We rent treatment equipment to physiotherapy clinics and hotels, where units change hands weekly, travel in vans and are handled roughly.
We need a mobile massage robot: a wheeled cabinet with a six-axis arm and an eight-pole radio-frequency head.

1. Volume is 300 a year. It is a premium product, and reliability comes before the lowest price.
2. With the head upright over a client whose skin lies 650 to 850 mm above the floor, it must reach 650 mm beyond the outermost point of its base, wheels included.
3. It must press with up to 100 N, at strokes of up to 0.15 m/s. The arm's end must carry 5 kg, head included.
4. The arm's end must have the ISO 9409-1-50-4-M6 face, so that other tools fit.
5. With the arm folded it must fit within 900 x 750 mm, the wheels turned any way, and weigh no more than 115 kg.
6. It must stand unaided on a level floor with the arm stretched out in any direction and fully loaded.
7. Any handle must survive a 400 N pull.
8. Mains supply is 230 V, with a rated input of 270 W.
9. Staff on either side, and the client, must be able to stop it. After a stop or a mains failure the head must leave the skin, and the arm must not drop.
10. No pole may warm the skin above 43 °C.
11. Hirers change heads themselves, in under five minutes and with one hand tool at most. A suction head will follow and needs its air supply ready.
12. Everything outside is wiped with disinfectant daily. Our own workshop must be able to exchange a failed joint drive without replacing the arm.

The designer's answer:

## What the arm has to hold

The highest skin decides the reach. The pole faces lie 284 mm below the wrist centre, so skin at 850 mm puts the wrist at 1,134 mm. With the shoulder at 907 mm, the wrist is then 227 mm above it.

For the shoulder, pressing is the easy case, because the skin pushes back up against the arm's weight. The hard case is the arm held level in free air with 5 kg on it. I estimate 2.6 kg for the upper arm, 3.9 kg for the elbow, 1.7 kg for the forearm and 1.8 kg for the wrist. With the payload's centre 1.14 m out, the shoulder holds 9.81 x (2.6 x 0.23 + 3.9 x 0.46 + 1.7 x 0.71 + 1.8 x 0.95 + 5 x 1.14) = 108 N m.

## Reaching over the couch from a small base

The links are 460 and 492 mm, 952 mm in all. The first axis leans 20° toward the couch. The arm's foot stays over the front posts, while the shoulder, 190 mm up the axis, moves forward by 190 x sin 20° = 65 mm.

At the upper skin height the straight arm reaches √(952² - 227²) = 925 mm from the shoulder. That is 735 mm beyond a castor pedal turned forward. With an upright axis over the same foot it would be 670 mm. This still meets the 650 mm, but with the arm almost straight, where a slow stroke needs fast joints.

The fourth axis rolls the forearm from inside the elbow, the fifth pitches the wrist and the sixth turns the tool. Three parallel pitch axes would also work, but they put a second housing between forearm and tool, just above the client. For transport the forearm folds back over the upper arm.

## Six drives in three housings

Each T-shaped housing takes two identical-size cartridges, one in its barrel and one in its stem. A cartridge has a 100:1 strain wave reducer with a crossed roller bearing, a frameless motor, a spring-applied brake and two encoder rings. I take 75 % efficiency.

- **J2, size 25:** it needs 108 N m. The 1.4 N m motor of J1 would give 105, so J2 gets a longer one of 2.4 N m, which gives 180. The reducer is rated at 87 N m at 120°/s, but bears a mean of 140 N m up to 30°/s. A 0.15 m/s stroke at the required reach turns J2 at about 25°/s.
- **J1, size 25:** the lean loads it with 108 x sin 20° = 37 N m.
- **J3, size 20:** 9.81 x (1.7 x 0.25 + 1.8 x 0.49 + 5 x 0.68) = 46 N m, and about 3 more for the elbow's stem, the forearm box and its leads, against 52 rated and 56 from the motor.
- **J4, size 20:** it carries the payload sideways, about 10 N m.
- **J5, size 14:** 9.81 x 5 x 0.19 = 9.3 N m, and about 0.7 more for the wrist's own stem, which is just the 10 rated. The motor gives 19.
- **J6, size 14:** it turns the head against skin friction and holds the camera box's small overhang.

Through the gearing the brakes hold 200, 100 and 30 N m, more than each of these loads.

## Hollow castings for the arm

Housings and links are sand-cast A356 with walls of 3.5 to 4.5 mm, milled at their seats. Die-casting tools are hard to pay back at 300 a year, and milling closed shells from solid wastes most of the block. Near its root the upper arm is 98 x 44 mm with 4 mm walls. Its section modulus is about 22,000 mm³, so 108 N m gives about 5 MPa. Castability sets the wall, not strength. The links' sides lean by 1.5° so that the pattern draws.

## Keeping the cabinet on its feet

The castors stand on 570 x 430 mm. With a trail of 35 mm they can turn inward, which leaves 180 mm from centreline to tipping line. Cabinet and shoulder weigh about 85 kg and hold 85 x 0.18 = 15.3 kg m. The arm sideways pulls with 11.0 - 15 x 0.18 = 8.3 kg m, so the factor is about 1.8. The base plate is 20 mm steel, because weight is most useful there. At 10 mm the factor would fall to about 1.55, too little for a moving arm.

Posts of 30 mm square steel tube, 5 mm side ribs and a 12 mm arm plate are welded into one frame. The covers carry no arm load.

## Skins for 300 a year

The large covers are vacuum-formed ABS, 3 mm thick, then routed. Injection tools of that size would dominate the cost. The black deck round the arm is injection moulded in two halves, since it must keep an even gap of about 8 mm to the turning arm. Conduit clamps and the forearm box are printed in PA12 and need no tooling. The two handles are cast.

## A head that measures what it does

A six-component sensor of 400 N range sits between the camera module and the coupling. The head has four pairs of stainless poles, each a centre pole in a ring pole with an acetal sleeve between them. A thermistor lies in the face of each of the eight poles, and the generator cuts out when any of them reads 43 °C. In a ring pole it sits on the side away from the head's centre, where a tilted head bears, as stainless steel spreads heat slowly. One of the four ring poles is turned by 25°, because its outermost point meets the shoulder's cap if the wrist swings in by 10° with the arm folded. Each thermistor leans by 22°, so that its lead comes up inside the pole's spigot. The head's spigot slides into the coupling. An index plunger catches it, and a grub screw takes up the play.

## Two ways for the cables

The power and data bus runs through the joints' centre tubes, whose bores of 16 and 9.5 mm pass its plugs. The tool leads can't follow: a 7 mm lead beside the 4.5 mm bus needs 11.5 mm at the wrist. They run outside in a 25 mm conduit with the air tube, to a box on the forearm. Eight thermistors give the head's lead 12 cores, too many for the module's plug of 9 contacts. The head therefore has a larger plug of 14, and neither lead fits the other's socket.

## Stopping without pinning the client

Two side buttons and a client's switch, which plugs into a socket at the front, act on one safety relay. It cuts the radio frequency at once, and the controller lifts the head. After 0.5 s two contactors open and the brakes close. A 100 J buffer covers a mains failure. Lifting 15 kg of arm and payload by 50 mm takes 15 x 9.81 x 0.05 = 7 J, and half a second of the arm's mean 80 W another 40 J.

## Building and opening it

The base cover goes over the plate and the frame is lowered through it. Front cover, top cover and deck follow, then the arm, bolted from below its plate. Three loaded trays slide in from the rear before the rear cover and side panels close. Tool and conduit come last.

For service, the drive boards of J2 and J3 come off behind the housings' caps with three screws each. J5's is 1 mm wider than its housing's mouth, and those of J1, J4 and J6 face across the housing, so these four cartridges are drawn first. A faulty drive comes out as a whole cartridge, once link, band and seal are off.

## Check against the brief

1. **Volume and price:** processes suit 300 a year; not costed.
2. **Reach:** met, 735 mm at the highest skin.
3. **Force, pace and payload:** pace met by the sums above, payload not shown. J2's 108 N m exceed its reducer's 87 N m rating, so the controller holds J2 to 30°/s whenever it carries more than 87 N m; the stroke needs 25. J3's 49 N m are within a tenth of its 52, on estimated masses, and J5 has nothing in hand when it holds the payload level. Stroking at 100 N is to be tested: at a friction of 0.35 the drag alone, 35 N x 0.284 m, takes J5's 10 N m. J5 therefore needs a larger reducer before release, and J3 a sum with weighed parts.
4. **Tool face:** the pattern is met, but the module's 6 mm dowel stands 10.5 mm out of it, so another tool needs a hole that deep, or the dowel must be drawn. It should be pressed into the module instead, and leave with it.
5. **Size and mass:** met, about 810 x 655 mm of 900 x 750, and 100 kg of 115.
6. **Standing:** met on paper at 1.8; to be tested with the arm moving.
7. **Handles:** met, about 22 MPa in the grip, where A356 yields at about 80 even as cast. With the castors braked, though, a sideways pull of 100 x 9.81 x 0.18 / 0.843 = 210 N tips the machine, so brakes come off before anyone hauls. As someone will forget, a label above each handle says so; below it, the grip would hide the label. Lower handles wouldn't help: staff who have to stoop push at the cabinet's top instead, where it tips sooner. A label only warns, so this stays open: gripping a handle has to free the brakes.
8. **Input:** (154 W electronics + 80 W arm) / 0.9 = 260 W. The arm's share is an estimated mean and peaks go higher, so the 270 W aren't shown. The controller must cap that mean at 270 x 0.9 - 154 = 89 W; to be tested.
9. **Stopping:** missed, as the brakes have no hand release, so a dead arm can only be forced aside against them. It needs a release that works without mains and past a failed drive board, and frees one joint at a time, only while pressed, so that staff can carry the arm off a client. Its own 48 V source, and a second pair of leads to each brake through the joints, have still to be worked out. The stop itself is provided for; lift and timing to be tested. The client's switch is a hand-held latching button with two opening contacts, on a 3 m lead, and comes in the box. Unplugged, it leaves the safety relay open, so nobody can start without it.
10. **Skin temperature:** watched at all eight poles, but a cut-out at 43 °C leaves nothing for the probes' error of 0.2 K or their lag, so it must be set lower by both; the ring poles are to be tested, above all where a tilted head bears on the rim up to 70° round from the thermistor. Thermistors in the centre poles alone would miss a ring pole that bears by itself, and no test covers every tilt of the head.
11. **Head change:** one hex key; time to be tested. The air coupling is fitted.
12. **Cleaning and repair:** drives are exchangeable. The plastics' resistance to disinfectant is to be tested. Head and cabinet have open vents, so they may be wiped but not sprayed. The head is bonded shut and replaced whole.

The conduit loop behind the elbow is also tight. I estimate that it bends to a radius of 75 mm, the least such a hose takes, and this needs an endurance test. The slack loop beside the cabinet is drawn tighter still, at about 55 mm, and must be widened. In a van nothing but the brakes holds the folded arm, so it needs a transport rest, and then a shock test.

The model that follows doesn't yet have the hand release that I ask for under point 9. Without it a client can stay pinned, so I won't release the model until it is drawn in, and J5's larger reducer with it.

design.py (build123d, millimetres) builds the pieces and their assembly, and ends with product, the parts list, where each made piece names the folder of its shop programs. Its other words: bodies: what moves as one, the first standing still; joins: how the copies of a body hold; joints: a tree, each at 0 in the pose drawn; couples: gears, screws, belts and cables; cables: drawn only; order: each copy with the way it comes from, and how far; show: about six seconds of the product at work; yearly: how many are made in a year; spec: the ratings, loads, sizes and flows of such a product; drives: what moves each axis; tools: tool points with their payload. Part 1 of 4:

FILE: design.py
"""Mobile massage robot: a wheeled cabinet with a six-axis arm and an eight-pole radio-frequency head."""

import functools
import math
from collections import namedtuple

from build123d import *


UP = (Align.CENTER, Align.CENTER, Align.MIN)
CUT, KEEP = Mode.SUBTRACT, Mode.INTERSECT
CLEAR = {2: 2.4, 2.5: 2.9, 3: 3.4, 4: 4.5, 5: 5.5, 6: 6.6, 8: 9}  # clearance holes
PITCH = {2: 0.4, 2.5: 0.45, 3: 0.5, 4: 0.7, 5: 0.8, 6: 1, 8: 1.25, 10: 1, 12: 1.75}  # M10 is fine
PILOT = 2.3  # for 2.9 mm tapping screws
DRAFT = 1.5
PRESS = 0.02  # interference of a press fit
BAND_PRESS = 0.08  # interference of a thin aluminium ring
SLIP = 0.1  # play of a pilot that slides in
BOND = 0.04  # play of a bonded round seat
GLUE, BLOCK_GLUE = 0.15, 0.1  # bond lines: between covers, and under their blocks


def sin(a):
    return math.sin(math.radians(a))


def cos(a):
    return math.cos(math.radians(a))


def tan(a):
    return math.tan(math.radians(a))


def ring(pcd, count, start=0):
    """Points on a bolt circle."""
    return [(pcd / 2 * cos(start + 360 * k / count), pcd / 2 * sin(start + 360 * k / count)) for k in range(count)]


def corners(rows, inset=0.0):
    """A counter-clockwise polygon of (x, y, radius), moved in by inset: for each corner its start, middle, end and signed radius."""
    out = []
    for a, b, c in zip([rows[-1], *rows], rows, [*rows[1:], rows[0]]):
        u, v = Vector(b[0] - a[0], b[1] - a[1]).normalized(), Vector(c[0] - b[0], c[1] - b[1]).normalized()
        turn = math.atan2(u.cross(v).Z, u.dot(v))
        side, inward = math.copysign(1, turn), Vector(-u.Y - v.Y, u.X + v.X).normalized()
        tip = Vector(b[0], b[1]) + inward * (inset / math.cos(turn / 2))
        radius = max(b[2] - side * inset, 0) if len(b) > 2 and b[2] else 0
        leg = radius * math.tan(abs(turn) / 2)
        out.append((tip - u * leg, tip + inward * (side * radius * (1 / math.cos(turn / 2) - 1)), tip + v * leg, side * radius))
    return out


def outline(rows, inset=0.0):
    """The face inside a polygon with rounded corners."""
    bends, edges = corners(rows, inset), []
    for (start, middle, end, radius), after in zip(bends, [*bends[1:], bends[0]]):
        if radius:
            edges.append(Edge.make_three_point_arc(start, middle, end))
        if (after[0] - end).length > 1e-4:
            edges.append(Edge.make_line(end, after[0]))
    return Face(Wire(edges))


def oblong(x0, y0, x1, y1, radius=0):
    return [(x0, y0, radius), (x1, y0, radius), (x1, y1, radius), (x0, y1, radius)]


def spread(at, pitch):
    """The corners of a rectangle about a point."""
    return [(at[0] + a * pitch[0] / 2, at[1] + b * pitch[1] / 2) for a, b in ((-1, -1), (1, 1), (1, -1), (-1, 1))]


def around(at, size, radius=0):
    return oblong(at[0] - size[0] / 2, at[1] - size[1] / 2, at[0] + size[0] / 2, at[1] + size[1] / 2, radius)


def turned(rows, inset=0.0):
    """The solid of revolution about Z of a counter-clockwise profile of (r, z) or (r, z, corner radius)."""
    return Solid.revolve(Plane.XZ * outline(rows, inset), 360, Axis.Z)


def prism(rows, low, high, plane=Plane.XY, inset=0.0):
    """An outline, drawn from low to high along the plane's normal."""
    return Solid.extrude(plane.offset(low) * outline(rows, inset), plane.z_dir * (high - low))


def rod(d, low, high, at=(0, 0), plane=Plane.XY):
    return Solid.make_cylinder(d / 2, high - low, Plane(plane.from_local_coords((*at, low)), plane.x_dir, plane.z_dir))


def rods(d, low, high, points, plane=Plane.XY):
    return [rod(d, low, high, p, plane) for p in points]


def slab(x0, x1, y0, y1, z0, z1):
    return Solid.make_box(x1 - x0, y1 - y0, z1 - z0, Plane((x0, y0, z0)))


def flared(rows, levels, plane=Plane.XY):
    """A ruled loft of one outline through levels of (height, inset)."""
    return Solid.make_loft([(plane.offset(h) * outline(rows, inset)).outer_wire() for h, inset in levels], ruled=True)


def tap_depth(m, thread):
    """Depth of the drilled hole under a blind thread."""
    return thread + 3 * PITCH[m]


def tapped(m, top, thread, points, plane=Plane.XY):
    """Blind tapped holes, down from top: the thread at its major diameter and the core hole below it."""
    core, floor = (m - PITCH[m]) / 2, top - tap_depth(m, thread)
    hole = turned([(0, floor), (core, floor), (core, top - thread), (m / 2, top - thread), (m / 2, top + 0.01), (0, top + 0.01)])
    return [plane.location * Pos(*p) * hole for p in points]


# ---- Axes
BASE_TILT = 20  # the first axis leans toward the couch
SHOULDER_AT = Vector(-208, 0, 907)
UPPER_ARM, UPPER_RISE = 460, 41.7
FOREARM, FORE_DROP = 492, 2.9
ARM_OFFSET = 25  # the forearm's axis lies beside the first axis

# ---- Joint cartridges, z = 0 on the housing's seat
Joint = namedtuple("Joint", "size tag od flange body pcd screws m out_z out_d out_pcd out_n out_m out_l pin pin_l way depth stator stack coil rotor cam_pcd cam_l band band_d web case_d brake rear")
Rear = namedtuple("Rear", "name shaft bore tube tube_head tube_bore tube_seat tube_press bearing_name bearing bearing_w hub disc_seat flats ring_seat disc brake_d brake_l pcd brake_m brake_screw cam_m lead_r board")
Drive = namedtuple("Drive", "name d hole wire mouth plug_top bus_in bus_out motor motor_pitch brake winding encoder")  # a board, the height of its sockets and of their plugs, and their places
BIG_DRIVE = Drive(name="Drive board", d=72, hole=16, wire=1.75, mouth=11.7, plug_top=22, bus_in=(-12, 25.5), bus_out=(-13.5, 18.5), motor=(-10.3, -27.3), motor_pitch=3.5, brake=(-27, -6.5), winding=(-25, 6.5), encoder=(10, 28))
WRIST_DRIVE = Drive(name="Wrist board", d=54, hole=10, wire=1.3, mouth=8.7, plug_top=16, bus_in=(-10, 17), bus_out=(-17.2, 11), motor=(-10.7, -16.5), motor_pitch=2.5, brake=(-15.6, -2), winding=None, encoder=(8.5, 18))
BIG_REAR = Rear(name="large", shaft=25, bore=21, tube=20, tube_head=24, tube_bore=16, tube_seat=19, tube_press=0.04, bearing_name="6805", bearing=37, bearing_w=7, hub=27.4, disc_seat=24.5, flats=23.3, ring_seat=23,
                disc=46, brake_d=62, brake_l=14, pcd=54, brake_m=3, brake_screw=16, cam_m=3, lead_r=31, board=BIG_DRIVE)
SMALL_REAR = Rear(name="small", shaft=15, bore=12.2, tube=11.6, tube_head=15.5, tube_bore=9.5, tube_seat=10.8, tube_press=0.03, bearing_name="6802", bearing=24, bearing_w=5, hub=17, disc_seat=14.8, flats=14.1, ring_seat=13.9,
                  disc=32, brake_d=50, brake_l=9, pcd=43, brake_m=2.5, brake_screw=12, cam_m=2, lead_r=21.5, board=WRIST_DRIVE)
LARGE = Joint(size=25, tag="25", od=110, flange=8, body=86, pcd=102, screws=8, m=4, out_z=24, out_d=72, out_pcd=57, out_n=8, out_m=5, out_l=16, pin=5, pin_l=12, way=44, depth=13,
              stator=85, stack=13, coil=6, rotor=51, cam_pcd=38, cam_l=25, band=16, band_d=118, web=8, case_d=92, brake="large", rear=BIG_REAR)
LONG = LARGE._replace(tag="25 long", stack=23, cam_l=35)  # the second joint holds the whole arm up, and has a longer motor
MEDIUM = Joint(size=20, tag="20", od=90, flange=7, body=71, pcd=84, screws=8, m=3, out_z=22, out_d=60, out_pcd=46, out_n=8, out_m=4, out_l=12, pin=4, pin_l=10, way=36, depth=11,
               stator=70, stack=10, coil=5, rotor=40, cam_pcd=33.5, cam_l=20, band=14, band_d=100, web=6, case_d=76, brake="medium", rear=BIG_REAR)
SMALL = Joint(size=14, tag="14", od=70, flange=6, body=51, pcd=63, screws=6, m=3, out_z=20, out_d=46, out_pcd=39, out_n=6, out_m=3, out_l=10, pin=3, pin_l=8, way=30, depth=8,
              stator=50, stack=8, coil=4, rotor=26, cam_pcd=21.5, cam_l=16, band=13, band_d=75, web=5, case_d=56, brake="small", rear=SMALL_REAR)
RATIO = 100
CASE_FLANGE, COIL_GAP, CASE_LIP = 3, 1.5, 1.5
SEAT_PIN, SEAT_PIN_L, SEAT_PIN_SUNK = 3, 12, 5  # the dowel that clocks motor case and reducer on the housing
PIN_GAP = 0.5  # under the tip of a link's dowel, in the reducer's output
LIP_PRESS = 0.6  # a seal's lip is longer by this than its room
LINK_GAP = 0.5  # between a band and the link that turns on it
BRAKE_PILOT, BRAKE_THREAD = 1, 6  # the brake's spigot in the bearing's bore, and the length of its screws in the case
MOTOR_RING, OUTPUT_RING = (-2, -0.4), (-4.3, -2.6)  # the encoder's rings behind the brake, each from its face to its shoulder
TUBE_HEAD_Z = 10  # the centre tube's head fills the output's bore from here up, clear of the wave generator
HEAD_L, HEAD_FLANGE, POST_L, POST_THREAD = 6, 2, 6, 6  # the encoder's read head, and the standoffs that hold it and carry the board
BOARD_T, BOARD_M, BOARD_BORE, LEAD_D, BUS_D = 1.6, 2.5, 2.7, 5, 4.5

# ---- T-shaped housings: the barrel along z with its seat up and its cap down, the stem along x
Tee = namedtuple("Tee", "joint r seat stem neck collar blend wall seam slant taper face face_r dish mouth notch cap_pcd cap_m cap_play cap_l")
SHOULDER = Tee(joint=LARGE, r=61, seat=60, stem=134, neck=54, collar=14, blend=16, wall=4.5, seam=-46, slant=22, taper=-52, face=-100, face_r=54, dish=38, mouth=46, notch=13, cap_pcd=103, cap_m=3, cap_play=0.2, cap_l=(12, 25, 45, 25))
ELBOW = Tee(joint=MEDIUM, r=52, seat=81, stem=115, neck=48, collar=33, blend=14, wall=4, seam=-31, slant=27, taper=-35, face=-73, face_r=45, dish=30, mouth=37, notch=10, cap_pcd=84, cap_m=3, cap_play=0.2, cap_l=(12, 20, 35, 20))
WRIST = Tee(joint=SMALL, r=38, seat=49, stem=85, neck=35, collar=20, blend=12, wall=3.5, seam=-27, slant=22, taper=-34, face=-65, face_r=33, dish=20, mouth=26.5, notch=7, cap_pcd=61, cap_m=2.5, cap_play=0.4, cap_l=(12, 16, 25, 16))
SEAT_WALL, RIM_WALL = 8, 8
CAP_WALL, CAP_THREAD, CAP_TAP, MOULD_DRAFT = 2.5, 4.5, 6, 0.75

# ---- Links: rows of (x, y0, y1, z0, z1, corner radius), parted at z = 0
UPPER_MID = 106  # the upper arm's middle plane, from the first axis
UPPER_ROWS = [(10, -49, 49, -22, 22, 13), (120, -46, 46, -22, 22, 13), (230, -42, 42, -21, 21, 13), (340, -38, 38, -20, 20, 13), (450, -38, 38, -19, 19, 13)]
FORE_ROWS = [(14, -4, 44, -26, 26, 19), (36, 14, 63, -37, 37, 21), (64, 33, 77, -39, 39, 20), (100, 40, 85, -36, 36, 19), (145, 45, 90, -33, 33, 18), (190, 50, 94, -31, 31, 18), (235, 56, 98, -29, 29, 17), (280, 61, 102, -29, 29, 16), (325, 65, 104, -30, 30, 15), (356, 67, 104, -30, 30, 14)]
LINK_WALL, SPOT = 4, 1.5  # the depth of the machined seat under the screws
WASHERS = {3: (7, 0.5), 4: (8, 0.8), 5: (10, 1)}  # captive, ISO 10673
LINK_CROWN = 80
End = namedtuple("End", "joint r length cap_r mouth cap_pcd cap_m blend")  # a link's barrel, from its face at the joint to its flat cap
UPPER_ROOT = End(joint=LARGE, r=59, length=56.5, cap_r=50, mouth=36, cap_pcd=85, cap_m=3, blend=5)
UPPER_TOP = End(joint=MEDIUM, r=50, length=62.5, cap_r=43, mouth=30, cap_pcd=73, cap_m=3, blend=8)
FORE_ROOT = End(joint=MEDIUM, r=50, length=52, cap_r=35.5, mouth=27.5, cap_pcd=62, cap_m=2.5, blend=14)
FORE_END = End(joint=SMALL, r=37.5, length=46, cap_r=35.5, mouth=27, cap_pcd=62, cap_m=2.5, blend=2.5)
FLAT_CAP_T, FLAT_CAP_GRIP, RELIEF, FACET_AT, FACET_SLOPE = 5, 2, 30, 21, 13
FOOT_Z, FOOT_PCD, FOOT_THREAD, FOOT_PIN, FOOT_PIN_DEPTH = 56, 96, 16, 6, 9

# ---- Conduit and its clamps
CONDUIT_D, CLAMP_WALL, CLAMP_W, CLAMP_GAP, CLAMP_GRIP, EAR_T, EYE_SHIFT = 25, 5, 28, 1, 5.5, 8, 22
UPPER_CLAMPS = ((139, 45.5), (360, 38))  # place along the upper arm, and its half width there
ELBOW_CLAMP, FORE_CLAMP, FORE_CLAMP_Y = 99, 226, 75
BOX_FROM, BOX_TO, BOX_HALF, BOX_LOW, BOX_HIGH, BOX_SCREWS = 150, 255, 23, 44, 88, (162, 222)
BUSH_D, LEAD_OUT = 10, 7
PLUG_M, HEAD_PLUG_M, PLUG_THREAD, BOX_PLUGS, BOX_END = 10, 12, 7, ((10, 73), (-10, 62)), 4  # push-pull sockets M10 x 1, and M12 x 1 for the head
AIR_AT, AIR_M = (10, 57), 6  # the cupping head's air coupling
SLACK_LOOP = [(-262, 96, 708), (-280, 135, 680), (-302, 172, 635), (-304, 205, 585), (-270, 220, 560), (-205, 218, 602), (-160, 205, 720), (-140, 180, 840), (-118, 138, 912)]
ELBOW_LOOP = [(150, 135, 1143), (231, 157, 1169), (293, 132, 1214), (292, 69, 1272), (212, 12, 1299), (111, -4, 1292)]  # slack for all of J3
ARCH = [(-12, -30, 1285), (-38, -76, 1313), (-80, -98, 1312)]
MODULE_LOOP = [(-300, -120, 1250), (-326, -140, 1222), (-328, -152, 1170), (-316, -152, 1110), (-290, -135, 1078), (-290, -100, 1115), (-316, -74, 1146), (-336, -68, 1134)]
HEAD_LOOP = [(-293, -70, 1258), (-292, -20, 1262), (-288, 8, 1215), (-305, -28, 1150), (-329, -78, 1102), (-327, -86, 1004), (-290, -80, 956), (-280, -60, 964)]

# ---- Tool, z = 0 on the fifth axis
FLANGE_Z = 33  # the flange's face above the sixth joint's seat
ISO_D, ISO_PCD, ISO_RECESS, ISO_DEPTH, ISO_PIN, ISO_THREAD = 63, 50, 31.5, 6.2, 6, 8  # ISO 9409-1-50-4-M6
MODULE_R, MODULE_TOP, MODULE_LOW, MODULE_WEB, FLOOR_T = 50, -97, -161, 6, 3
MODULE_FRONT, MODULE_SEAM, MODULE_STEP, MODULE_REAR, MODULE_ROOM = -22, 60, 1.5, 84, 88
MODULE_SLOT, MODULE_SLOT_W, MODULE_SLOT_DEPTH = (3, -104), 3, 1
CAMERA_POCKET, CAMERA_TOP, CAMERA_WAY = oblong(43, -41, 81, 41, 8.5), -106, oblong(22, -41, 60, 41, 8.5)
HUB_AT, HUB_BOARD, HUB_HOLES, HUB_THREAD = (62, 0), (34, 64), [(0, -24), (0, 24)], 6.7
HUB_PLUGS = {"Lead": (-11, 24), "Force sensor": (-11, 0), "Depth camera": (11, 12), "Thermal camera": (11, -24)}
FLOOR_SCREWS = [(-16.5, -45.8), (-16.5, 45.8), (72, -44.5), (72, 44.5)]
HATCH, HATCH_T, HATCH_BEVEL, HATCH_THREAD, FLOOR_THREAD = (-18, -152, 54, -107), 1.5, 30, 4.5, 5
HATCH_WINDOW = oblong(-8, -146, 42, -126, 4)
HATCH_SCREWS = [(x, z) for x in (HATCH[0] + 4, HATCH[2] - 6) for z in (HATCH[1] + 4, HATCH[3] - 4)]
PLUG_AT, CLIP_AT = (18, -43), (17, -129)
SENSOR_D, SENSOR_L, SENSOR_GRIP, SENSOR_PILOT, SENSOR_PIN, SENSOR_PIN_L, TOOL_PIN_L = 85, 26.5, 12.5, 4, 4, 10, 16
COUPLING_D, COUPLING_RING, SOCKET_D, COUPLING_STEP, COUPLING_LOW, LOCK_Z = 88, 98, 70, -175, -196, -184
LOCK_HOLE = 4.5  # in the head's spigot, with room for the plunger's pin in any coupling
HEAD_D, HEAD_STEP, HEAD_SEAM, HEAD_LOW, HEAD_WALL, HEAD_FLOOR, HEAD_PCD, HEAD_DRAFT = 108, -219, -243, -266, 2.5, 3, 46, 1.2
VENT_D, VENT_PITCH, VENT_ROWS, HEAD_LEAD = 1.6, 4, (-208, -231), -22.5
POLE_PCD, POLE_START, POLE_D, POLE_L, POLE_NECK, POLE_CUP, TIP_D = 64, -115, 36, 16, 26, 22, 17
POLE_SPIGOT, POLE_BORE, POLE_PRESS, RING_M, RING_PITCH, RING_THREAD, TIP_STEM, TIP_M, TIP_THREAD = 22, 13, 0.05, 2, 18, 5, 8, 4, 8
PROBE_D, PROBE_L, PROBE_SEAT, PROBE_WAY, PROBE_PCD = 3, 6, 3.1, 2, 21  # a thermistor lies flush in the face of each centre pole
POLE_BOARD, POLE_GASKET, POLE_GAP = 69, 1.5, 1.2  # the gasket is squeezed to the gap, so the ring always reaches its board

# ---- Cabinet: side view as (x, z, corner radius)
HALF_WIDTH, SEAM_Y, EDGE_R, NOSE_R = 155, 147, 17, 60
FRONT_X, REAR_X, TOP_Z, BROW_R = -247, 191, 911, 200
SPLIT_Z, FRONT_LOW, REAR_LOW, SEAM_GAP = 812, 169, 219, 0.5
CHIN, BROW, CREST, RIDGE = (FRONT_X, 238, 150), (FRONT_X, 765, BROW_R), (2, TOP_Z, 110), (232, TOP_Z, 50)
THROAT, NOSE_X, NOSE_TOP = (REAR_X, 688, 130), 394, 830
CABINET = [CHIN, (-216, 174, 45), (-150, 150, 0), (REAR_X, 150, 0), THROAT, (385, 768, 0), (397, NOSE_TOP - 1.5, 0), RIDGE, CREST, BROW]
ROOF = [CHIN, (-216, 174, 45), (-150, 150, 0), (REAR_X, 150, 0), THROAT, (NOSE_X + 2, 768, 0), (NOSE_X - 1, NOSE_TOP + 0.5, 0), RIDGE, CREST, BROW]  # drafted at the console's end
PANEL = [CHIN, (-212, 166, 45), (42, 165, 250), (REAR_X, 227, 20), THROAT, (354, 755, 15), (368, 843, 15), RIDGE, CREST, BROW]
PANEL_INSET, PANEL_BEVEL, PANEL_SLOPE, PANEL_SINK = 4.5, 7, 30, 6.8
PANEL_SCREWS = [(-157, 770), (-218, 582), (-210, 238), (153, 243), (165, 588), (130, 883), (325, 809)]
COVER_WALL = 3
WELL_HALF, WELL_DEPTH, WELL_BEVEL, WELL_TILT, WELL_END, WELL_WINDOW = 106, 14, 10, 13, 99, 89  # the sunk well that holds the black deck
DECK_MARGIN = 0.8  # the deck stays clear of the formed corner
RECESS, RECESS_DEPTH, RECESS_DRAFT = oblong(-79, 344, 79, 438, 12), 12, 20
INLET_AT, INLET_CUT, INLET_SCREWS = (37, 391), (32, 60), (44, 62)
DATA_AT, DATA_D, DATA_SCREWS = ((-29, 410), (-29, 372)), 24, (19, 24)  # D-size sockets
ROUND_AT, ROUND_D = (-57, 372), 16
GRILLE_Z, GRILLE_HALF, GRILLE_RADII, GRILLE_D, GRILLE_PITCH = 524, 53, (18, 23, 28, 33, 38), 2, 5.5
SLOT_TOP, SLOT_ROWS, SLOT_RISE, SLOT_PITCH, SLOT_L, SLOT_W = 330, 6, 10, 33.5, 24, 3
REAR_VENT_Z, REAR_VENT_ROWS, REAR_VENT_RISE, REAR_VENT_COLUMNS, REAR_VENT_PITCH, REAR_VENT_L, REAR_VENT_W = 280, 12, 28, 13, 15, 21, 4
READER_AT, READER_CUT, START_AT, START_M = (10, 790), 28, (62, 790), 19
SCREEN_AT, SCREEN, SCREEN_VIEW, BEZEL, BEZEL_T = 94, (136, 232, 12), (126, 222), (158, 256), 2
STOP_AT, STOP_WELL, STOP_DEPTH, STOP_HOLE = (-40, 752), 54, 10, 22.3
HANDLE_AT, HANDLE_SCREWS, HANDLE_WELL, HANDLE_SINK, HANDLE_GRIP = (146, 843), 164, (208, 46), 3, 8
LABEL_AT, LABEL, LABEL_T = (185, 883), (80, 20), 0.3  # above the handle, whose grip hides what lies below it
HANDLE_ROWS = [(0, 22, 38, -11, 11, 6), (25, 20, 37, -12, 12, 6), (48, 11, 32, -15, 15, 6), (66, -3, 22, -18, 18, 6), (82, -5, 14, -18, 18, 6), (93, -5, 12, -14, 14, 5), (99, -5, 9, -6, 6, 3)]

# ---- Base: the cover's edge as (x, y, corner radius)
CASTOR_X, CASTOR_Y, CASTOR_TURN = 285, 215, -12
WHEEL_D, WHEEL_W, WHEEL_TRACK, TRAIL, SWIVEL_D, SWIVEL_Z = 100, 20, 48, 35, 42, 105
BASE_Z, BASE_TOP, BASE_RISE, BASE_ROUND, BASE_DRAFT = 124, 166, 64, 26, 2
BASE_QUARTER = [(211, 88, 130), (351, 215, 44), (285, 281, 44), (178, 165, 130)]
BASE_HALF = BASE_QUARTER + [(-x, y, r) for x, y, r in BASE_QUARTER[::-1]]
BASE_OUTLINE = BASE_HALF + [(-x, -y, r) for x, y, r in BASE_HALF]
PLATE_Z, PLATE_T, PLATE_INSET = 128, 20, 8
BASE_BLOCKS = [(x, side * y) for x, y in ((-205, 140), (-70, 118)) for side in (-1, 1)]
BRACKET_X, BRACKET_L, BRACKET, BRACKET_HOLES, BRACKET_EYE, BRACKET_THREAD = -202, 84, (40, 20, 3), 50, 8, 10

# ---- Frame, trays and what stands on them
TUBE, TUBE_WALL, TUBE_R, POST_X, POST_Y, POST_TOP = 30, 4, 6, (-150, 130), 120, 790
PAD, PAD_T, RIB_T, ARM_PLATE, ARM_PLATE_T, ARM_PLATE_HOLE = 40, 10, 5, 144, 12, 40
RIB = [(FRONT_X + 8, 240, 60), (-212, 186, 30), (35, 186, 200), (REAR_X - 8, 236, 10), (REAR_X - 8, 694, 120), (345, 762, 8), (350, 843, 8), (230, TOP_Z - 8, 42), (4, TOP_Z - 8, 102), (FRONT_X + 8, 760, 190)]
RIB_WINDOWS = [oblong(-130, 240, 110, 680, 20), oblong(0, 720, 110, 800, 15), oblong(-205, 280, -170, 660, 15)]
BLOCK, BLOCK_L = 24, 14.9
UNDERSIDE_BLOCK, SCREEN_BLOCK = 160, 120  # the console's blocks, along its two slopes from throat and ridge
TRAY_Z, TRAY_T, TRAY_FRONT, TRAY_HALF, TRAY_LIP, TRAY_TAB, TRAY_DROP, TRAY_SCREW = (255, 410, 560), 1.5, -162, 101, 14, 80, 25, 55
LOOM_Z, RISER_X, EARTH_Z = 92, -182, 330
FAN_Z, FAN, FAN_T, FAN_PITCH, FAN_Y, FAN_PLATE = 474, 80, 25, 71.5, 46, 96
Unit = namedtuple("Unit", "bought tray places size grams finish")
UNITS = {"Arm supply": Unit("enclosed medical power supply 100-240 V to 48 V 6.7 A, 320 W", 0, [(-45, -38)], (215, 115, 30), 900, "aluminium"),
         "Control supply": Unit("enclosed medical power supply 100-240 V to 24 V 10 A, 240 W", 0, [(-57, 60)], (190, 68, 35), 620, "aluminium"),
         "Mains filter": Unit("mains filter 250 V 6 A, medical leakage", 0, [(82, 60)], (70, 50, 30), 180, "zinc steel"),
         "Buffer": Unit("capacitor buffer module 48 V 20 A, 100 J, with power-fail contact", 0, [(93, -38)], (54, 110, 60), 500, "aluminium"),
         "Arm controller": Unit("robot arm controller, CAN master with braking chopper, 48 V 10 A, outputs 24 V 1.5 A", 1, [(-58, -28)], (190, 130, 55), 2200, "dark grey paint"),
         "Safety relay": Unit("two-channel safety relay 24 V 2 W, instant and delayed contacts, monitored reset and feedback", 1, [(-99, 68)], (100, 45, 60), 260, "yellow plastic"),
         "Contactor": Unit("two-pole safety contactor 48 V 16 A with mirror contact, coil 24 V 3 W", 1, [(-17, 68), (43, 68)], (55, 45, 65), 380, "grey plastic"),
         "Safe core fuse": Unit("enclosed fuse terminal for 5 x 20, with a ceramic fuse T 1 A for 48 V DC", 1, [(97, 68)], (50, 36, 30), 45, "grey plastic"),
         "Vacuum pump": Unit("diaphragm vacuum pump 24 V 12 W with vent valve and oil trap", 1, [(92, -25)], (56, 130, 65), 850, "black plastic"),
         "Computer": Unit("fanless computer 24 V 25 W with wireless network", 2, [(-95, -30)], (115, 120, 40), 950, "black anodised aluminium"),
         "Tool fuse": Unit("enclosed fuse terminal for 5 x 20, with a fuse T 500 mA", 2, [(-105, 62)], (50, 36, 30), 45, "grey plastic"),
         "RF generator": Unit("radio-frequency generator 24 V 107 W, floating output of 80 W into 100 ohms and 90 V at most, eight isolated thermistor inputs, cut-out at 43 C", 2, [(50, 0)], (130, 160, 60), 1600, "aluminium")}

# ---- Black collar, in the first axis' frame with z = 0 on the second axis
COLLAR_R, COLLAR_TOP, COLLAR_BORE, COLLAR_EDGE, COLLAR_BLEND, DECK_SEAM = 81, -71, 63, 11, 8, 10
HUMP, HUMP_TOP, HUMP_RISE, HUMP_DRAFT = oblong(30, -45, 173, 45, 16), -64, 9.5, 5
OUTLET_AT, OUTLET_WAY, OUTLET_D = Vector(-219, 74, 730), Vector(-cos(BASE_TILT + 1), 0, -sin(BASE_TILT + 1)), 27
HOLDER_AT, HOLDER, HOLDER_RISE, HOLDER_PITCH = (-31, 74), (18, 30), 28, 20  # the conduit is anchored on the arm's plate

SIDE = Plane.XZ  # the cabinet's side view; its normal points to the near side
ACROSS = Plane.YZ

first_axis = Vector(-sin(BASE_TILT), 0, cos(BASE_TILT))
upper_way = Vector(cos(UPPER_RISE), 0, sin(UPPER_RISE))
fore_way = Vector(-cos(FORE_DROP), 0, -sin(FORE_DROP))
elbow_at = SHOULDER_AT + upper_way * UPPER_ARM - Vector(0, ARM_OFFSET, 0)
wrist_at = elbow_at + fore_way * FOREARM
mast = Plane(SHOULDER_AT, (cos(BASE_TILT), 0, sin(BASE_TILT)), first_axis)
shoulder = Plane(SHOULDER_AT, -first_axis, (0, 1, 0)).location
elbow = Plane(elbow_at, fore_way, (0, 1, 0)).location
wrist = Plane(wrist_at, (0, 0, -1), (0, -1, 0)).location
upper = Plane(SHOULDER_AT + Vector(0, UPPER_MID, 0), upper_way, (0, 1, 0)).location
FORE_START = ELBOW.stem + MEDIUM.band + LINK_GAP
FORE_L = FOREARM - FORE_START
fore = Plane(elbow_at + fore_way * FORE_START, fore_way, fore_way.cross(Vector(0, -1, 0))).location
tool = Pos(wrist_at)
FLANGE_FACE = -WRIST.stem - FLANGE_Z
SENSOR_LOW = FLANGE_FACE - MODULE_WEB - SENSOR_L
FOOT_FACE = -SHOULDER.stem - FOOT_Z
PLATE_TOP = PLATE_Z + PLATE_T
RIB_Y = POST_Y + TUBE / 2
BOSS_L = HALF_WIDTH - COVER_WALL - RIB_Y - RIB_T
SCREEN_SLOPE = math.degrees(math.atan2(TOP_Z - ROOF[6][1], ROOF[6][0] - RIDGE[0]))
console = Plane(Vector(RIDGE[0] + SCREEN_AT * cos(SCREEN_SLOPE), 0, TOP_Z - SCREEN_AT * sin(SCREEN_SLOPE)), (cos(SCREEN_SLOPE), 0, -sin(SCREEN_SLOPE)), (sin(SCREEN_SLOPE), 0, cos(SCREEN_SLOPE)))
UNDERSIDE_SLOPE = math.degrees(math.atan2(CABINET[5][1] - THROAT[1], CABINET[5][0] - THROAT[0]))
block_in = COVER_WALL + BLOCK_GLUE + BLOCK / 2
on_slope = lambda corner, slope, run, up: (corner[0] + run * cos(slope) - up * sin(slope), corner[1] + run * sin(slope) + up * cos(slope), slope)
COVER_BLOCKS = {"front": [(FRONT_X + block_in, z, 0) for z in (320, 620)],  # as (x, z, slope)
                "rear": [*((REAR_X - block_in, z, 0) for z in (300, 550)), on_slope(THROAT, UNDERSIDE_SLOPE, UNDERSIDE_BLOCK, block_in)],
                "top": [*((x, TOP_Z - block_in, 0) for x in (70, 200)), on_slope(RIDGE, -SCREEN_SLOPE, SCREEN_BLOCK, -block_in)]}
HANDLE_HOLES = [(HANDLE_AT[0] + side * HANDLE_SCREWS / 2, HANDLE_AT[1]) for side in (-1, 1)]
POSTS = [(x, side * POST_Y) for x in POST_X for side in (-1, 1)]
CASTORS = [(a * CASTOR_X, b * CASTOR_Y) for a in (-1, 1) for b in (-1, 1)]


# ---- Outer bodies, from which castings and covers are cut
def beam(rows, wall=0.0, crown=LINK_CROWN):
    """A smooth link through flat-sided sections, which lean in from the parting by the draft."""
    wires = []
    for x, y0, y1, z0, z1, r in rows:
        low, high = -z0 * tan(DRAFT), z1 * tan(DRAFT)
        section = [(y0 + low, z0, r), (y1 - low, z0, r), (y1, 0, crown), (y1 - high, z1, r), (y0 + high, z1, r), (y0, 0, crown)]
        wires.append((ACROSS.offset(x) * outline(section, wall)).outer_wire())
    return Solid.make_loft(wires)


def barrel(t, wall=0.0):
    """A housing's barrel with its cap, as one turned body."""
    top = t.seat + 12
    return turned([(0, t.face + wall), (t.face_r - wall, t.face + wall, 9 - wall), (t.r - wall, t.taper, 120), (t.r - wall, top), (0, top)])


@functools.cache
def tee_body(t, wall=0.0):
    """Barrel and stem, blended; both run on past their seats."""
    end = t.joint.band_d / 2 - wall
    stem = ACROSS.location * turned([(0, 0), (t.neck - wall, 0), (t.neck - wall, t.r + 4, 60), (end, t.stem - t.collar, 20), (end, t.stem + 12), (0, t.stem + 12)])
    both = (Rot(0, 0, 180) * barrel(t, wall)).fuse(stem).solid()
    seam = [e for e in both.edges() if e.geom_type == GeomType.BSPLINE]
    return both.fillet(t.blend + wall, seam)


def seam_plane(t):
    """The slanted joint between housing and cap; its normal points into the housing."""
    return Plane((0, 0, t.seam), (cos(t.slant), 0, -sin(t.slant)), (sin(t.slant), 0, cos(t.slant)))


def end_face(e):
    """The level of a link's face in its cartridge's frame."""
    return e.joint.band + LINK_GAP


UPPER_ENDS = ((UPPER_ROOT, Plane.XY.offset(SHOULDER.seat - UPPER_MID)), (UPPER_TOP, Plane((UPPER_ARM, 0, ELBOW.seat - ARM_OFFSET - UPPER_MID))))
FORE_ENDS = ((FORE_ROOT, ACROSS.offset(-end_face(FORE_ROOT))), (FORE_END, Plane((FORE_L, WRIST.seat, 0), (1, 0, 0), (0, 1, 0))))


def end_barrel(e, seat, wall=0.0, stock=0.0):
    """A link's barrel on its cartridge's seat; with wall, the room between its web and its rim."""
    low, high = end_face(e), end_face(e) + e.length
    if e in (UPPER_ROOT, UPPER_TOP):
        waist = 2.5 - seat.origin.Z
        rows = [(e.r - (waist - low) * tan(DRAFT), low), (e.r, waist, 15), (e.cap_r, high)]
    else:
        rows = [(e.r, low), (e.r, low + 0.62 * e.length, 28), (e.cap_r, high)] if e is FORE_ROOT else [(e.r, low), (e.cap_r, high)]
    place = seat.location * Rot(0, 0, 180 * (e in (UPPER_ROOT, FORE_ROOT)))
    if wall:
        whole = turned([(0, low - 20), (rows[0][0] - wall, low - 20), *((r - 1.1 * wall, *rest) for r, *rest in rows), (0, high)])
        return place * (whole & rod(200, e.joint.out_z + e.joint.web + SPOT, high - RIM_WALL)).solid()
    if e is FORE_ROOT:  # its cone runs on into the relief
        rows[-1] = (2 * e.cap_r - e.r, high + 0.38 * e.length)
    elif stock:
        rows.append((e.cap_r - 0.5, high + stock))
    if stock:
        rows.insert(0, (rows[0][0] - 0.2, low - stock))
    return place * turned([(0, rows[0][1]), *rows, (0, rows[-1][1])])


def blended(rows, ends, barrels):
    """A link's beam, filleted into both its barrels."""
    body = beam(rows)
    for (e, _), barrel_ in zip(ends, barrels):
        both = body.fuse(barrel_).solid()
        body = both.fillet(e.blend, [edge for edge in both.edges() if max(part.shell().distance_to(edge @ 0.5) for part in (body, barrel_)) < 0.01])
    return body


@functools.cache
def cabinet_body(wall=0.0, roof=False):
    """The cabinet's skin, or with wall the room inside it."""
    body = prism(ROOF if roof else CABINET, wall - HALF_WIDTH, HALF_WIDTH - wall, SIDE, wall)
    flanks = lambda s: [e for e in s.edges() if abs(e.center().Y) > HALF_WIDTH - wall - 1]
    body = body.fillet(NOSE_R - wall, [e for e in flanks(body) if e.center().X > NOSE_X - 15])
    return body.fillet(EDGE_R - wall, [e for e in flanks(body) if e.center().Z > 155 and e.center().X < NOSE_X - 80])


def well_ends():
    """The planes in which the well's two round ends begin: x runs into the well, z out of the cabinet."""
    start, radius = corners(CABINET)[-1][2], BROW_R
    at = Vector(FRONT_X + radius * (1 - cos(WELL_TILT)), 0, start.Y + radius * sin(WELL_TILT))
    return Plane(at, (sin(WELL_TILT), 0, cos(WELL_TILT)), (-cos(WELL_TILT), 0, sin(WELL_TILT))), Plane((WELL_END, 0, TOP_Z), (-1, 0, 0), (0, 0, 1))


@functools.cache
def well(grow=0.0, margin=0.0):
    """The sunk well over brow and top, with bevelled sides and round ends."""
    slope = WELL_BEVEL / WELL_DEPTH
    half = lambda depth: WELL_HALF - margin - slope * depth + grow * math.hypot(1, slope)
    floor = WELL_DEPTH + grow
    core = flared(CABINET, [(-half(-20), -20), (-half(floor), floor), (half(floor), floor), (half(-20), -20)], SIDE)
    ends = well_ends()
    cones = [end.location * turned([(0, -50), (half(50) + 1, -50), (half(-8) + 1, 8), (0, 8)]) for end in ends]
    low, high = (end.from_local_coords((0, 0, z)) for end, z in ((ends[0], 20), (ends[0], -90)))
    middle = prism([(low.X, low.Z), (high.X, high.Z), (WELL_END, SPLIT_Z), (WELL_END, TOP_Z + 20), (low.X, TOP_Z + 20)], -half(-12), half(-12), SIDE)
    return middle.fuse(*cones).cut(core).solids().sort_by(SortBy.VOLUME)[-1]


def recess(grow=0.0):
    """The pocket for the sockets."""
    inset = lambda depth: depth * tan(RECESS_DRAFT) - grow / cos(RECESS_DRAFT)
    rim = [(FRONT_X - 2, inset(-2))] if grow else [(FRONT_X - 1.2, -3), (FRONT_X + 1.25, inset(1.25))]
    return flared(RECESS, [*rim, (FRONT_X + RECESS_DEPTH + grow, inset(RECESS_DEPTH + grow))], ACROSS)


def panel_body(wall=0.0):
    """The near side panel's skin in the side view's frame, or with wall the room behind it; it runs on past its edge."""
    top, shift = HALF_WIDTH - wall, wall * tan(PANEL_SLOPE / 2)
    body = flared(PANEL, [(top - 14, PANEL_INSET + PANEL_BEVEL + shift - 14 / tan(PANEL_SLOPE)), (top, PANEL_INSET + PANEL_BEVEL + shift)])
    r, floor = STOP_WELL / 2 + wall / cos(10), top - STOP_DEPTH
    rim = [(r + tan(10), HALF_WIDTH + 1)] if wall else [(r - 1.6 * tan(10), HALF_WIDTH - 1.6), (r + 2.7, HALF_WIDTH + 1)]
    stop = Pos(*STOP_AT) * turned([(0, floor), (r - (STOP_DEPTH + wall) * tan(10), floor, 2.2 + wall), *rim, (0, HALF_WIDTH + 1)])
    (x, z), (length, width) = HANDLE_AT, HANDLE_WELL
    inset = lambda level: (HALF_WIDTH - level) * tan(35) - wall / cos(35)
    slot = flared(oblong(x - length / 2, z - width / 2, x + length / 2, z + width / 2, width / 2 - 1), [(level, inset(level)) for level in (top - HANDLE_SINK, HALF_WIDTH + 1)])
    return body.cut(stop, slot)


def base_height(x, y):
    """The base cover's top: level, with a rise to the cabinet's rear wall."""
    step = lambda v, middle, width: 0.5 + 0.5 * math.tanh((v - middle) / width)
    return BASE_TOP + BASE_RISE * step(x, 112, 52) * step(-x, -212, 34) * step(-abs(y), -182, 30)


@functools.cache
def base_body(wall=0.0):
    """The base cover's skin, or with wall the room under it; it runs on below its edge."""
    def point(x, y):
        normal = Vector(base_height(x - 1, y) - base_height(x + 1, y), base_height(x, y - 1) - base_height(x, y + 1), 2).normalized()
        return Vector(x, y, base_height(x, y)) - normal * wall

    top = Face.make_surface_from_array_of_points([[point(x, y) for y in range(-288, 289, 16)] for x in range(-360, 361, 16)], tol=0.03, min_deg=3, max_deg=3)
    below = 20 + wall
    plan = Solid.extrude_taper(Plane.XY.offset(BASE_Z - below) * outline(BASE_OUTLINE, wall - below * tan(BASE_DRAFT)), (0, 0, 140), BASE_DRAFT)
    body = (plan & Solid.extrude(top, (0, 0, -200))).solid()
    return body.fillet(BASE_ROUND - wall, body.faces().sort_by(SortBy.AREA)[-2:].sort_by(Axis.Z)[-1].edges())


# ---- Castings of the arm
def tee_room(t):
    """The cored room of a housing, between its seats and the rim under its cap."""
    limit = slab(-200, t.stem - SEAT_WALL, -200, 200, -200, t.seat - SEAT_WALL) & rod(400, RIM_WALL, 400, plane=seam_plane(t))
    room = (tee_body(t, t.wall) & limit).solid()
    return room.fillet(2, room.faces().filter_by(GeomType.PLANE).edges())


def cap_tube(t):
    """The diameter of the tubes of a cap's screws."""
    return 2 * t.cap_m + 0.8


def cap_recess(t):
    """The diameter of the milled recesses in which the tubes stand."""
    return cap_tube(t) + t.cap_play


def cap_screws(t):
    """Each cap screw's place, and the level of its recess's floor."""
    return [(x, y, t.seam - (x - t.cap_m - 0.5) * tan(t.slant) + 0.5) for x, y in ring(t.cap_pcd, 4)]


def seats(t):
    """The barrel's and the stem's seat. The stem's cartridge is clocked with its plugs toward the cap."""
    return Plane.XY.offset(t.seat), Plane((t.stem, 0, 0), (0, 0, 1), (1, 0, 0))


def housing(t):
    j = t.joint
    with BuildPart() as case:
        add(tee_body(t))
        add(slab(-200, t.stem, -200, 200, -200, t.seat), mode=KEEP)
        split(bisect_by=seam_plane(t))
        add(tee_room(t), mode=CUT)
        add(rod(2 * t.mouth, t.face, t.seam + 2 * RIM_WALL + t.mouth * tan(t.slant)), mode=CUT)
        for seat in seats(t):
            r = j.case_d / 2
            add(seat.location * turned([(0, -SEAT_WALL - 1), (r, -SEAT_WALL - 1), (r, -0.5), (r + 1.5, 1), (0, 1)]), mode=CUT)
            add([*rods(j.m, -SEAT_WALL - 2 * PITCH[j.m], 1, flange_holes(j), seat), rod(SEAT_PIN, -SEAT_WALL - 1, 1, flange_pin(j), seat)], mode=CUT)
        for x, y, z in cap_screws(t):
            add(rod(cap_recess(t), z - 10, z, (x, y)), mode=CUT)
            add(tapped(t.cap_m, -z, CAP_TAP, [(x, -y)], Plane((0, 0, 0), (1, 0, 0), (0, 0, -1))), mode=CUT)
    return case.part


def make_shoulder_housing():
    return housing(SHOULDER)


def make_elbow_housing():
    return housing(ELBOW)


def make_wrist_housing():
    return housing(WRIST)


def cap_seats(t):
    """Each cap screw's angle, its length, and the level that its head bears on."""
    return [(90 * k, length, z + CAP_THREAD - length) for k, (length, (_, _, z)) in enumerate(zip(t.cap_l, cap_screws(t)))]


def cone(r, low, high, lean, at=(0, 0)):
    """A round of radius r at low, which grows upward by the angle lean."""
    return Pos(*at) * turned([(0, low), (r, low), (r + (high - low) * tan(lean), high), (0, high)])


def cap_skin(t, wall=0.0):
    top = t.seam + t.r * tan(t.slant) + 1
    return turned([(0, t.face + wall), (t.face_r - wall, t.face + wall, 9 - wall), (t.r - wall - (top - t.taper) * tan(MOULD_DRAFT), t.taper, 120), (t.r - wall, top), (0, top)])


def cap_notch(t, top, grow=0.0):
    r, half = t.cap_pcd / 2, t.notch / 2 + grow
    return flared(oblong(r - half, -half, r + 30, half, half - 0.2), [(t.face - 1, (t.face - 1 - top) * tan(MOULD_DRAFT)), (top, 0)])


def cap_outside(t):
    """A purple cap's skin, with a dish in its face and a notch for each screw."""
    with BuildPart() as skin_:
        add(cap_skin(t))
        add(turned([(0, t.face - 1), (t.dish + 1.5, t.face - 1), (t.dish - 1.8, t.face + 1.2), (0, t.face + 1.2)]), mode=CUT)
        for a, _, seat in cap_seats(t):
            floor = min(seat - 1, t.face + t.r / 2.5)
            add([Rot(0, 0, a) * cut for cut in (cap_notch(t, floor), cone(t.cap_m + 0.5, floor - 1, seat, -MOULD_DRAFT, (t.cap_pcd / 2, 0)))], mode=CUT)
    return skin_.part


def cap_room(t):
    """The hollow of a cap, round its notches and the ribbed tubes of its screws."""
    r, top = t.cap_pcd / 2, t.seam + t.r * tan(t.slant) + 2
    with BuildPart() as room:
        add(cap_skin(t, CAP_WALL))
        add(cone(t.dish + 2, t.face, t.face + CAP_WALL + 1.2, -45), mode=CUT)
        for a, _, seat in cap_seats(t):
            rib = flared(oblong(r, -1.3, r + 30, 1.3), [(seat, 0), (top, (top - seat) * tan(MOULD_DRAFT))])
            add([Rot(0, 0, a) * cut for cut in (cap_notch(t, seat + CAP_WALL, 2), rib, cone(t.cap_m + 1, seat, top, -MOULD_DRAFT, (r, 0)))], mode=CUT)
            add(Rot(0, 0, a) * cone(CLEAR[t.cap_m] / 2, seat, top - 1, MOULD_DRAFT, (r, 0)))
    return room.part


def cap_spigots(t):
    """The screws' tubes run on past the seam into the housing, so the cap can't slide down its slope."""
    return [cone(cap_tube(t) / 2, z - 6, z, -MOULD_DRAFT / 2, (x, y)) for x, y, z in cap_screws(t)]


def cap(t):
    with BuildPart() as cover:
        add(cap_outside(t))
        split(bisect_by=seam_plane(t), keep=Keep.BOTTOM)
        add(cap_spigots(t))
        add(cap_room(t), mode=CUT)
    return cover.part


def make_shoulder_cap():
    return cap(SHOULDER)


def make_elbow_cap():
    return cap(ELBOW)


def make_wrist_cap():
    return cap(WRIST)


def socket_profile(j, low, hole):
    """The recess, pilot and cable hole that fit a reducer's output, as (diameter, z)."""
    clear, pilot = j.body + 2, j.out_d + BOND
    return [(clear, low), (clear, j.out_z - 2), (pilot + 0.8, j.out_z - 2), (pilot, j.out_z - 1.6), (pilot, j.out_z), (hole, j.out_z), (hole, j.out_z + j.web + SPOT + 1)]


def socket(j, hole):
    """With the holes of the output's screws and dowel."""
    rows, through = socket_profile(j, j.band - 3, hole), (j.out_z - 1, j.out_z + j.web + SPOT + 1)
    return turned([(0, rows[0][1]), *((d / 2, z) for d, z in rows), (0, rows[-1][1])]).fuse(*rods(CLEAR[j.out_m], *through, output_holes(j)), rod(j.pin, *through, output_pin(j)))


def output_holes(j):
    return ring(j.out_pcd, j.out_n)


def output_pin(j):
    """The dowel between two of the output's screws; it is pressed into the link and slides into the output."""
    return ring(j.out_pcd, 1, 180 / j.out_n)[0]


def spot_d(j):
    """The machined seat under a link's screws."""
    return j.out_pcd + WASHERS[j.out_m][0] + 1

def link_room(rows, ends):
    """The cored room of a link: beam, barrels and the mouths under the caps."""
    inner = beam(rows, LINK_WALL)
    for e, seat in ends:
        low, high = e.joint.out_z + e.joint.web + SPOT, end_face(e) + e.length - RIM_WALL
        inner = inner.cut(rod(2 * e.r - 6, -20, low, plane=seat), prism(around((0, 0), [2 * (e.cap_r + LINK_WALL) + 1] * 2), high, high + RELIEF, seat))
    mouths = [rod(2 * e.mouth, e.joint.out_z + e.joint.web + SPOT + 2, end_face(e) + e.length + 1, plane=seat) for e, seat in ends]
    return inner.solids().sort_by(SortBy.VOLUME)[-1].fuse(*(end_barrel(e, seat, LINK_WALL) for e, seat in ends), *mouths)


def flat_cap_screws(e):
    return ring(e.cap_pcd, 3, 180 if e is FORE_ROOT else 0)


def link(rows, ends):
    with BuildPart() as arm:
        add(blended(rows, ends, [end_barrel(e, seat) for e, seat in ends]))
        add(link_room(rows, ends), mode=CUT)
        for e, seat in ends:
            j, top = e.joint, end_face(e) + e.length
            add(seat.location * socket(j, j.way), mode=CUT)
            add(rod(spot_d(j), j.out_z + j.web, j.out_z + j.web + SPOT + 1, plane=seat), mode=CUT)
            add(prism(around((0, 0), [2 * e.cap_r + 1] * 2), top, top + RELIEF, seat), mode=CUT)
            add(tapped(e.cap_m, top, 2 * e.cap_m, flat_cap_screws(e), seat), mode=CUT)
    return arm.part


def make_upper_arm():
    return link(UPPER_ROWS, UPPER_ENDS)


def make_forearm():
    return link(FORE_ROWS, FORE_ENDS)


def flat_cap(e):
    """A link's purple cap, with a pilot in the mouth; z = 0 on the link."""
    pilot, r, ceiling = e.mouth - 1, e.cap_r - 0.5, FLAT_CAP_T - CAP_WALL
    boss = e.cap_m + 1.5
    inner = e.cap_pcd / 2 - boss
    with BuildPart() as cover:
        add(turned([(0, ceiling), (pilot - 1.6, ceiling), (pilot - 1.5, -2), (pilot - 0.1, -2), (pilot, ceiling), (r - CAP_WALL - 0.1, ceiling), (r - CAP_WALL + 0.2, 0), (r, 0), (r - 0.1, FLAT_CAP_T, 2.5), (0, FLAT_CAP_T)]))
        add([Rot(0, 0, a) * prism(oblong(inner if inner > pilot + 1 else pilot - 0.8, -boss, r - 1, boss, 2), 0, ceiling) for a in range(0, 360, 120)])
        if e is FORE_END:  # a facet toward the beam
            add(rod(2 * r - CAP_WALL, 0, ceiling) & slab(-r, -FACET_AT, -r, r, 0, ceiling))
            split(bisect_by=Plane((-FACET_AT, 0, FLAT_CAP_T), z_dir=(-sin(FACET_SLOPE), 0, cos(FACET_SLOPE))), keep=Keep.BOTTOM)
        with Locations(*((x, y, FLAT_CAP_T) for x, y in ring(e.cap_pcd, 3))):
            CounterBoreHole(CLEAR[e.cap_m] / 2, e.cap_m + 0.1, FLAT_CAP_T - FLAT_CAP_GRIP, FLAT_CAP_T)
    return cover.part


def make_root_cap():
    return flat_cap(UPPER_ROOT)


def make_top_cap():
    return flat_cap(UPPER_TOP)


def make_forearm_cap():
    return flat_cap(FORE_END)


FOOT_WAY, FLANGE_WAY = 26, 17.5  # cable holes


def make_foot():
    j, r = LARGE, LARGE.band_d / 2
    face, web = j.band + LINK_GAP, j.out_z + j.web
    with BuildPart() as foot:
        add(turned([(0, face), (r, face), (r, FOOT_Z), (j.out_d / 2, FOOT_Z), (j.out_d / 2, web), (0, web)]))
        add(socket(j, FOOT_WAY), mode=CUT)
        add(tapped(8, FOOT_Z, FOOT_THREAD, ring(FOOT_PCD, 4, 45)), mode=CUT)
        pin, floor = (FOOT_PIN + BOND) / 2, FOOT_Z - FOOT_PIN_DEPTH
        add([Pos(*p) * turned([(0, floor - pin * tan(31)), (pin, floor), (pin, FOOT_Z), (0, FOOT_Z)]) for p in ring(FOOT_PCD, 2)], mode=CUT)
    return foot.part


def make_tool_flange():
    j = SMALL
    face, web = j.band + LINK_GAP, j.out_z + j.web
    spigot = (ISO_D - BOND) / 2
    with BuildPart() as flange:  # ISO 9409-1-50-4-M6
        add(turned([(0, face), (j.band_d / 2, face), (j.band_d / 2, j.out_z + 2), (spigot, j.out_z + 2), (spigot, FLANGE_Z - 1), (spigot - 1, FLANGE_Z), (ISO_RECESS / 2, FLANGE_Z), (ISO_RECESS / 2, FLANGE_Z - ISO_DEPTH), (0, FLANGE_Z - ISO_DEPTH)]))
        add([socket(j, FLANGE_WAY), rod(j.pin, web, FLANGE_Z, output_pin(j))], mode=CUT)
        with Locations(*((x, y, FLANGE_Z) for x, y in output_holes(j))):
            CounterBoreHole(CLEAR[j.out_m] / 2, 3, FLANGE_Z - web)
        add(tapped(6, FLANGE_Z, ISO_THREAD, ring(ISO_PCD, 4, 45)), mode=CUT)
        add(rod(ISO_PIN, FLANGE_Z - ISO_DEPTH, FLANGE_Z, (0, ISO_PCD / 2)), mode=CUT)
    return flange.part


# ---- Joint cartridges
Levels = namedtuple("Levels", "stack_top stack_low floor bearing rear brake board")


def levels(j):
    """Where the parts of a cartridge lie below its seat."""
    top = -j.depth - COIL_GAP - j.coil
    floor = top - j.stack - j.coil - COIL_GAP
    bearing = floor - CASE_LIP - j.rear.bearing_w
    brake = bearing - BRAKE_PILOT - j.rear.brake_l
    return Levels(top, top - j.stack, floor, bearing, bearing - BRAKE_PILOT, brake, brake - HEAD_FLANGE - POST_L)


def flange_holes(j):
    return ring(j.pcd, j.screws, 180 / j.screws)


def flange_pin(j):
    return j.pcd / 2, 0


def brake_holes(r):
    return ring(r.pcd, 3, 90)


def post_holes(r):
    """The standoffs stand between the brake's screws."""
    return ring(r.pcd, 3, 30)


def board_holes(r):
    """The same on the board, which faces away from the motor."""
    return [(x, -y) for x, y in post_holes(r)]


def lead_notch(r):
    """The leads' way past brake, read head and board."""
    return oblong(-r.board.d, -LEAD_D / 2, LEAD_D / 2 - r.lead_r, LEAD_D / 2, 1.5)


def case_bore(j):
    """The motor case's inside from its mouth down, as (diameter, z)."""
    z, grip = levels(j), j.body - PRESS
    return [(grip + 1, CASE_FLANGE), (grip, CASE_FLANGE - 0.5), (grip, -j.depth - 0.5), (j.stator + BOND, -j.depth - 1.5), (j.stator + BOND, z.stack_low), (j.stator - 1.6, z.stack_low), (j.stator - 1.6, z.floor), (j.rear.bearing - 3, z.floor), (j.rear.bearing - 3, z.floor - CASE_LIP)]


def motor_case(j):
    z, r, seat, pilot = levels(j), j.rear, j.rear.bearing / 2, (j.case_d - SLIP) / 2
    with BuildPart() as case:
        inside = [(d / 2, level) for d, level in case_bore(j)]
        add(turned([(seat, z.floor - CASE_LIP), (seat, z.rear + 0.3), (seat + 0.3, z.rear), (pilot - 0.5, z.rear), (pilot, z.rear + 0.5), (pilot, 0), (j.od / 2 - 0.3, 0), (j.od / 2 - 0.3, CASE_FLANGE), *inside]))
        add([*rods(CLEAR[j.m], 0, CASE_FLANGE, flange_holes(j)), rod(SEAT_PIN + BOND, 0, CASE_FLANGE, flange_pin(j))], mode=CUT)
        add([*rods(r.brake_m, z.rear, z.floor, brake_holes(r)), rod(LEAD_D, z.rear, z.floor, (-r.lead_r, 0))], mode=CUT)
    return case.part


def shaft_profile(j):
    """The rotor shaft's outside from its rear end up, as (diameter, z)."""
    z, r = levels(j), j.rear
    (end, shoulder_), ring_, disc, seat = (z.brake + level for level in MOTOR_RING), r.ring_seat + PRESS, r.disc_seat - BOND, j.rotor - BOND
    return [(ring_ - 0.4, end), (ring_, end + 0.2), (ring_, shoulder_), (disc, shoulder_), (disc, z.bearing - 0.3), (r.shaft + 0.01, z.bearing), (r.shaft + 0.01, z.floor - CASE_LIP), (r.hub, z.floor - CASE_LIP), (r.hub, z.stack_low),
            (seat - 0.8, z.stack_low), (seat, z.stack_low + 0.4), (seat, z.stack_top), (j.rotor + 3, z.stack_top), (j.rotor + 3, -j.depth), (r.bore + 3 - BOND, -j.depth), (r.bore + 3 - BOND, 1.7 - j.depth), (r.bore + 2.4, 2 - j.depth)]


def rotor_shaft(j):
    z, r, outside = levels(j), j.rear, shaft_profile(j)
    with BuildPart() as shaft:
        add(turned([(r.bore / 2, outside[0][1]), *((d / 2, level) for d, level in outside), (r.bore / 2, outside[-1][1])]))
        add([Rot(0, 0, a) * slab(-r.shaft, r.shaft, (r.flats - BOND) / 2, r.shaft, outside[3][1], outside[4][1]) for a in (0, 180)], mode=CUT)  # the brake's disc slides on two flats
        add(rods(CLEAR[r.cam_m], z.stack_low, -j.depth, ring(j.cam_pcd, 4)), mode=CUT)
    return shaft.part


def tube_profile(j):
    r, (end, shoulder_) = j.rear, (levels(j).brake + level for level in OUTPUT_RING)
    seat, head, collar = r.tube_seat + r.tube_press, r.tube_head - BOND, r.tube_head + 1.5
    return [(seat - 0.4, end), (seat, end + 0.2), (seat, shoulder_), (r.tube - BOND, shoulder_), (r.tube - BOND, TUBE_HEAD_Z),
            (head - 1, TUBE_HEAD_Z), (head, TUBE_HEAD_Z + 0.5), (head, j.out_z - 2), (collar, j.out_z - 2), (collar, j.out_z)]


def centre_tube(j):
    outside = tube_profile(j)
    with BuildPart() as tube:
        add(turned([(j.rear.tube_bore / 2, outside[0][1]), *((d / 2, level) for d, level in outside), (j.rear.tube_bore / 2, j.out_z)]))
    return tube.part


def seal_profile(j):
    """A band that is stretched onto the reducer, and a lip that wipes on the next link; as (r, z), the outside first."""
    bore, r, low, high = 0.985 * j.body / 2, j.body / 2, CASE_FLANGE + j.flange, j.band + LINK_GAP + LIP_PRESS
    return [(bore, low), (r + 1.6, low), (r + 1.6, low + 2.2), (r + 3.2, high), (r + 2.4, high), (r + 0.4, low + 2.6), (bore, low + 2.6)]


def seal(j):
    with BuildPart() as lip:
        add(turned(seal_profile(j)))
    return lip.part


def band(j):
    """The ring that covers a reducer's screws."""
    bore, r = (j.od - BAND_PRESS) / 2, j.band_d / 2
    with BuildPart() as ring_:
        add(turned([(bore + 0.4, 0), (r - 0.4, 0), (r, 0.4), (r, j.band), (bore, j.band), (bore, 0.4)]))
    return ring_.part


def make_motor_case_25():
    return motor_case(LARGE)


def make_motor_case_25_long():
    return motor_case(LONG)


def make_motor_case_20():
    return motor_case(MEDIUM)


def make_motor_case_14():
    return motor_case(SMALL)


def make_rotor_shaft_25():
    return rotor_shaft(LARGE)


def make_rotor_shaft_25_long():
    return rotor_shaft(LONG)


def make_rotor_shaft_20():
    return rotor_shaft(MEDIUM)


def make_rotor_shaft_14():
    return rotor_shaft(SMALL)


def make_centre_tube_25():
    return centre_tube(LARGE)


def make_centre_tube_25_long():
    return centre_tube(LONG)


def make_centre_tube_20():
    return centre_tube(MEDIUM)


def make_centre_tube_14():
    return centre_tube(SMALL)


def make_white_band_25():
    return band(LARGE)


def make_white_band_20():
    return band(MEDIUM)


def make_bright_band_20():
    return band(MEDIUM)


def make_white_band_14():
    return band(SMALL)


def make_bright_band_14():
    return band(SMALL)


def make_seal_25():
    return seal(LARGE)


def make_seal_20():
    return seal(MEDIUM)


def make_seal_14():
    return seal(SMALL)


def drive_board(r):
    with BuildPart() as board:
        Cylinder(r.board.d / 2, BOARD_T, align=UP)
        Hole(r.board.hole / 2)
        with Locations(*board_holes(r)):
            Hole(BOARD_BORE / 2)
        add(prism(lead_notch(r), 0, BOARD_T), mode=CUT)
    return board.part


def make_drive_board():
    return drive_board(BIG_REAR)


def make_wrist_board():
    return drive_board(SMALL_REAR)


# ---- Conduit clamps: two halves that tapping screws draw shut, parted at z = 0 of their plane, the near one below
def clamp_half(whole, plane, screws, near):
    with BuildPart() as half:
        add(whole)
        split(bisect_by=plane.offset(CLAMP_GAP / 2 * (-1 if near else 1)), keep=Keep.BOTTOM if near else Keep.TOP)
        if near:
            add(rods(3.2, -40, 0, screws, plane) + rods(6.4, -80, -CLAMP_GRIP, screws, plane), mode=CUT)
        else:
            add(rods(PILOT, 0, 9.5, screws, plane), mode=CUT)
    return half.part


def strap(rows, x):
    cut = slab(x - CLAMP_W / 2, x + CLAMP_W / 2, -150, 150, -150, 150)
    return (beam(rows, -CLAMP_WALL) & cut).cut(beam(rows, -0.05))
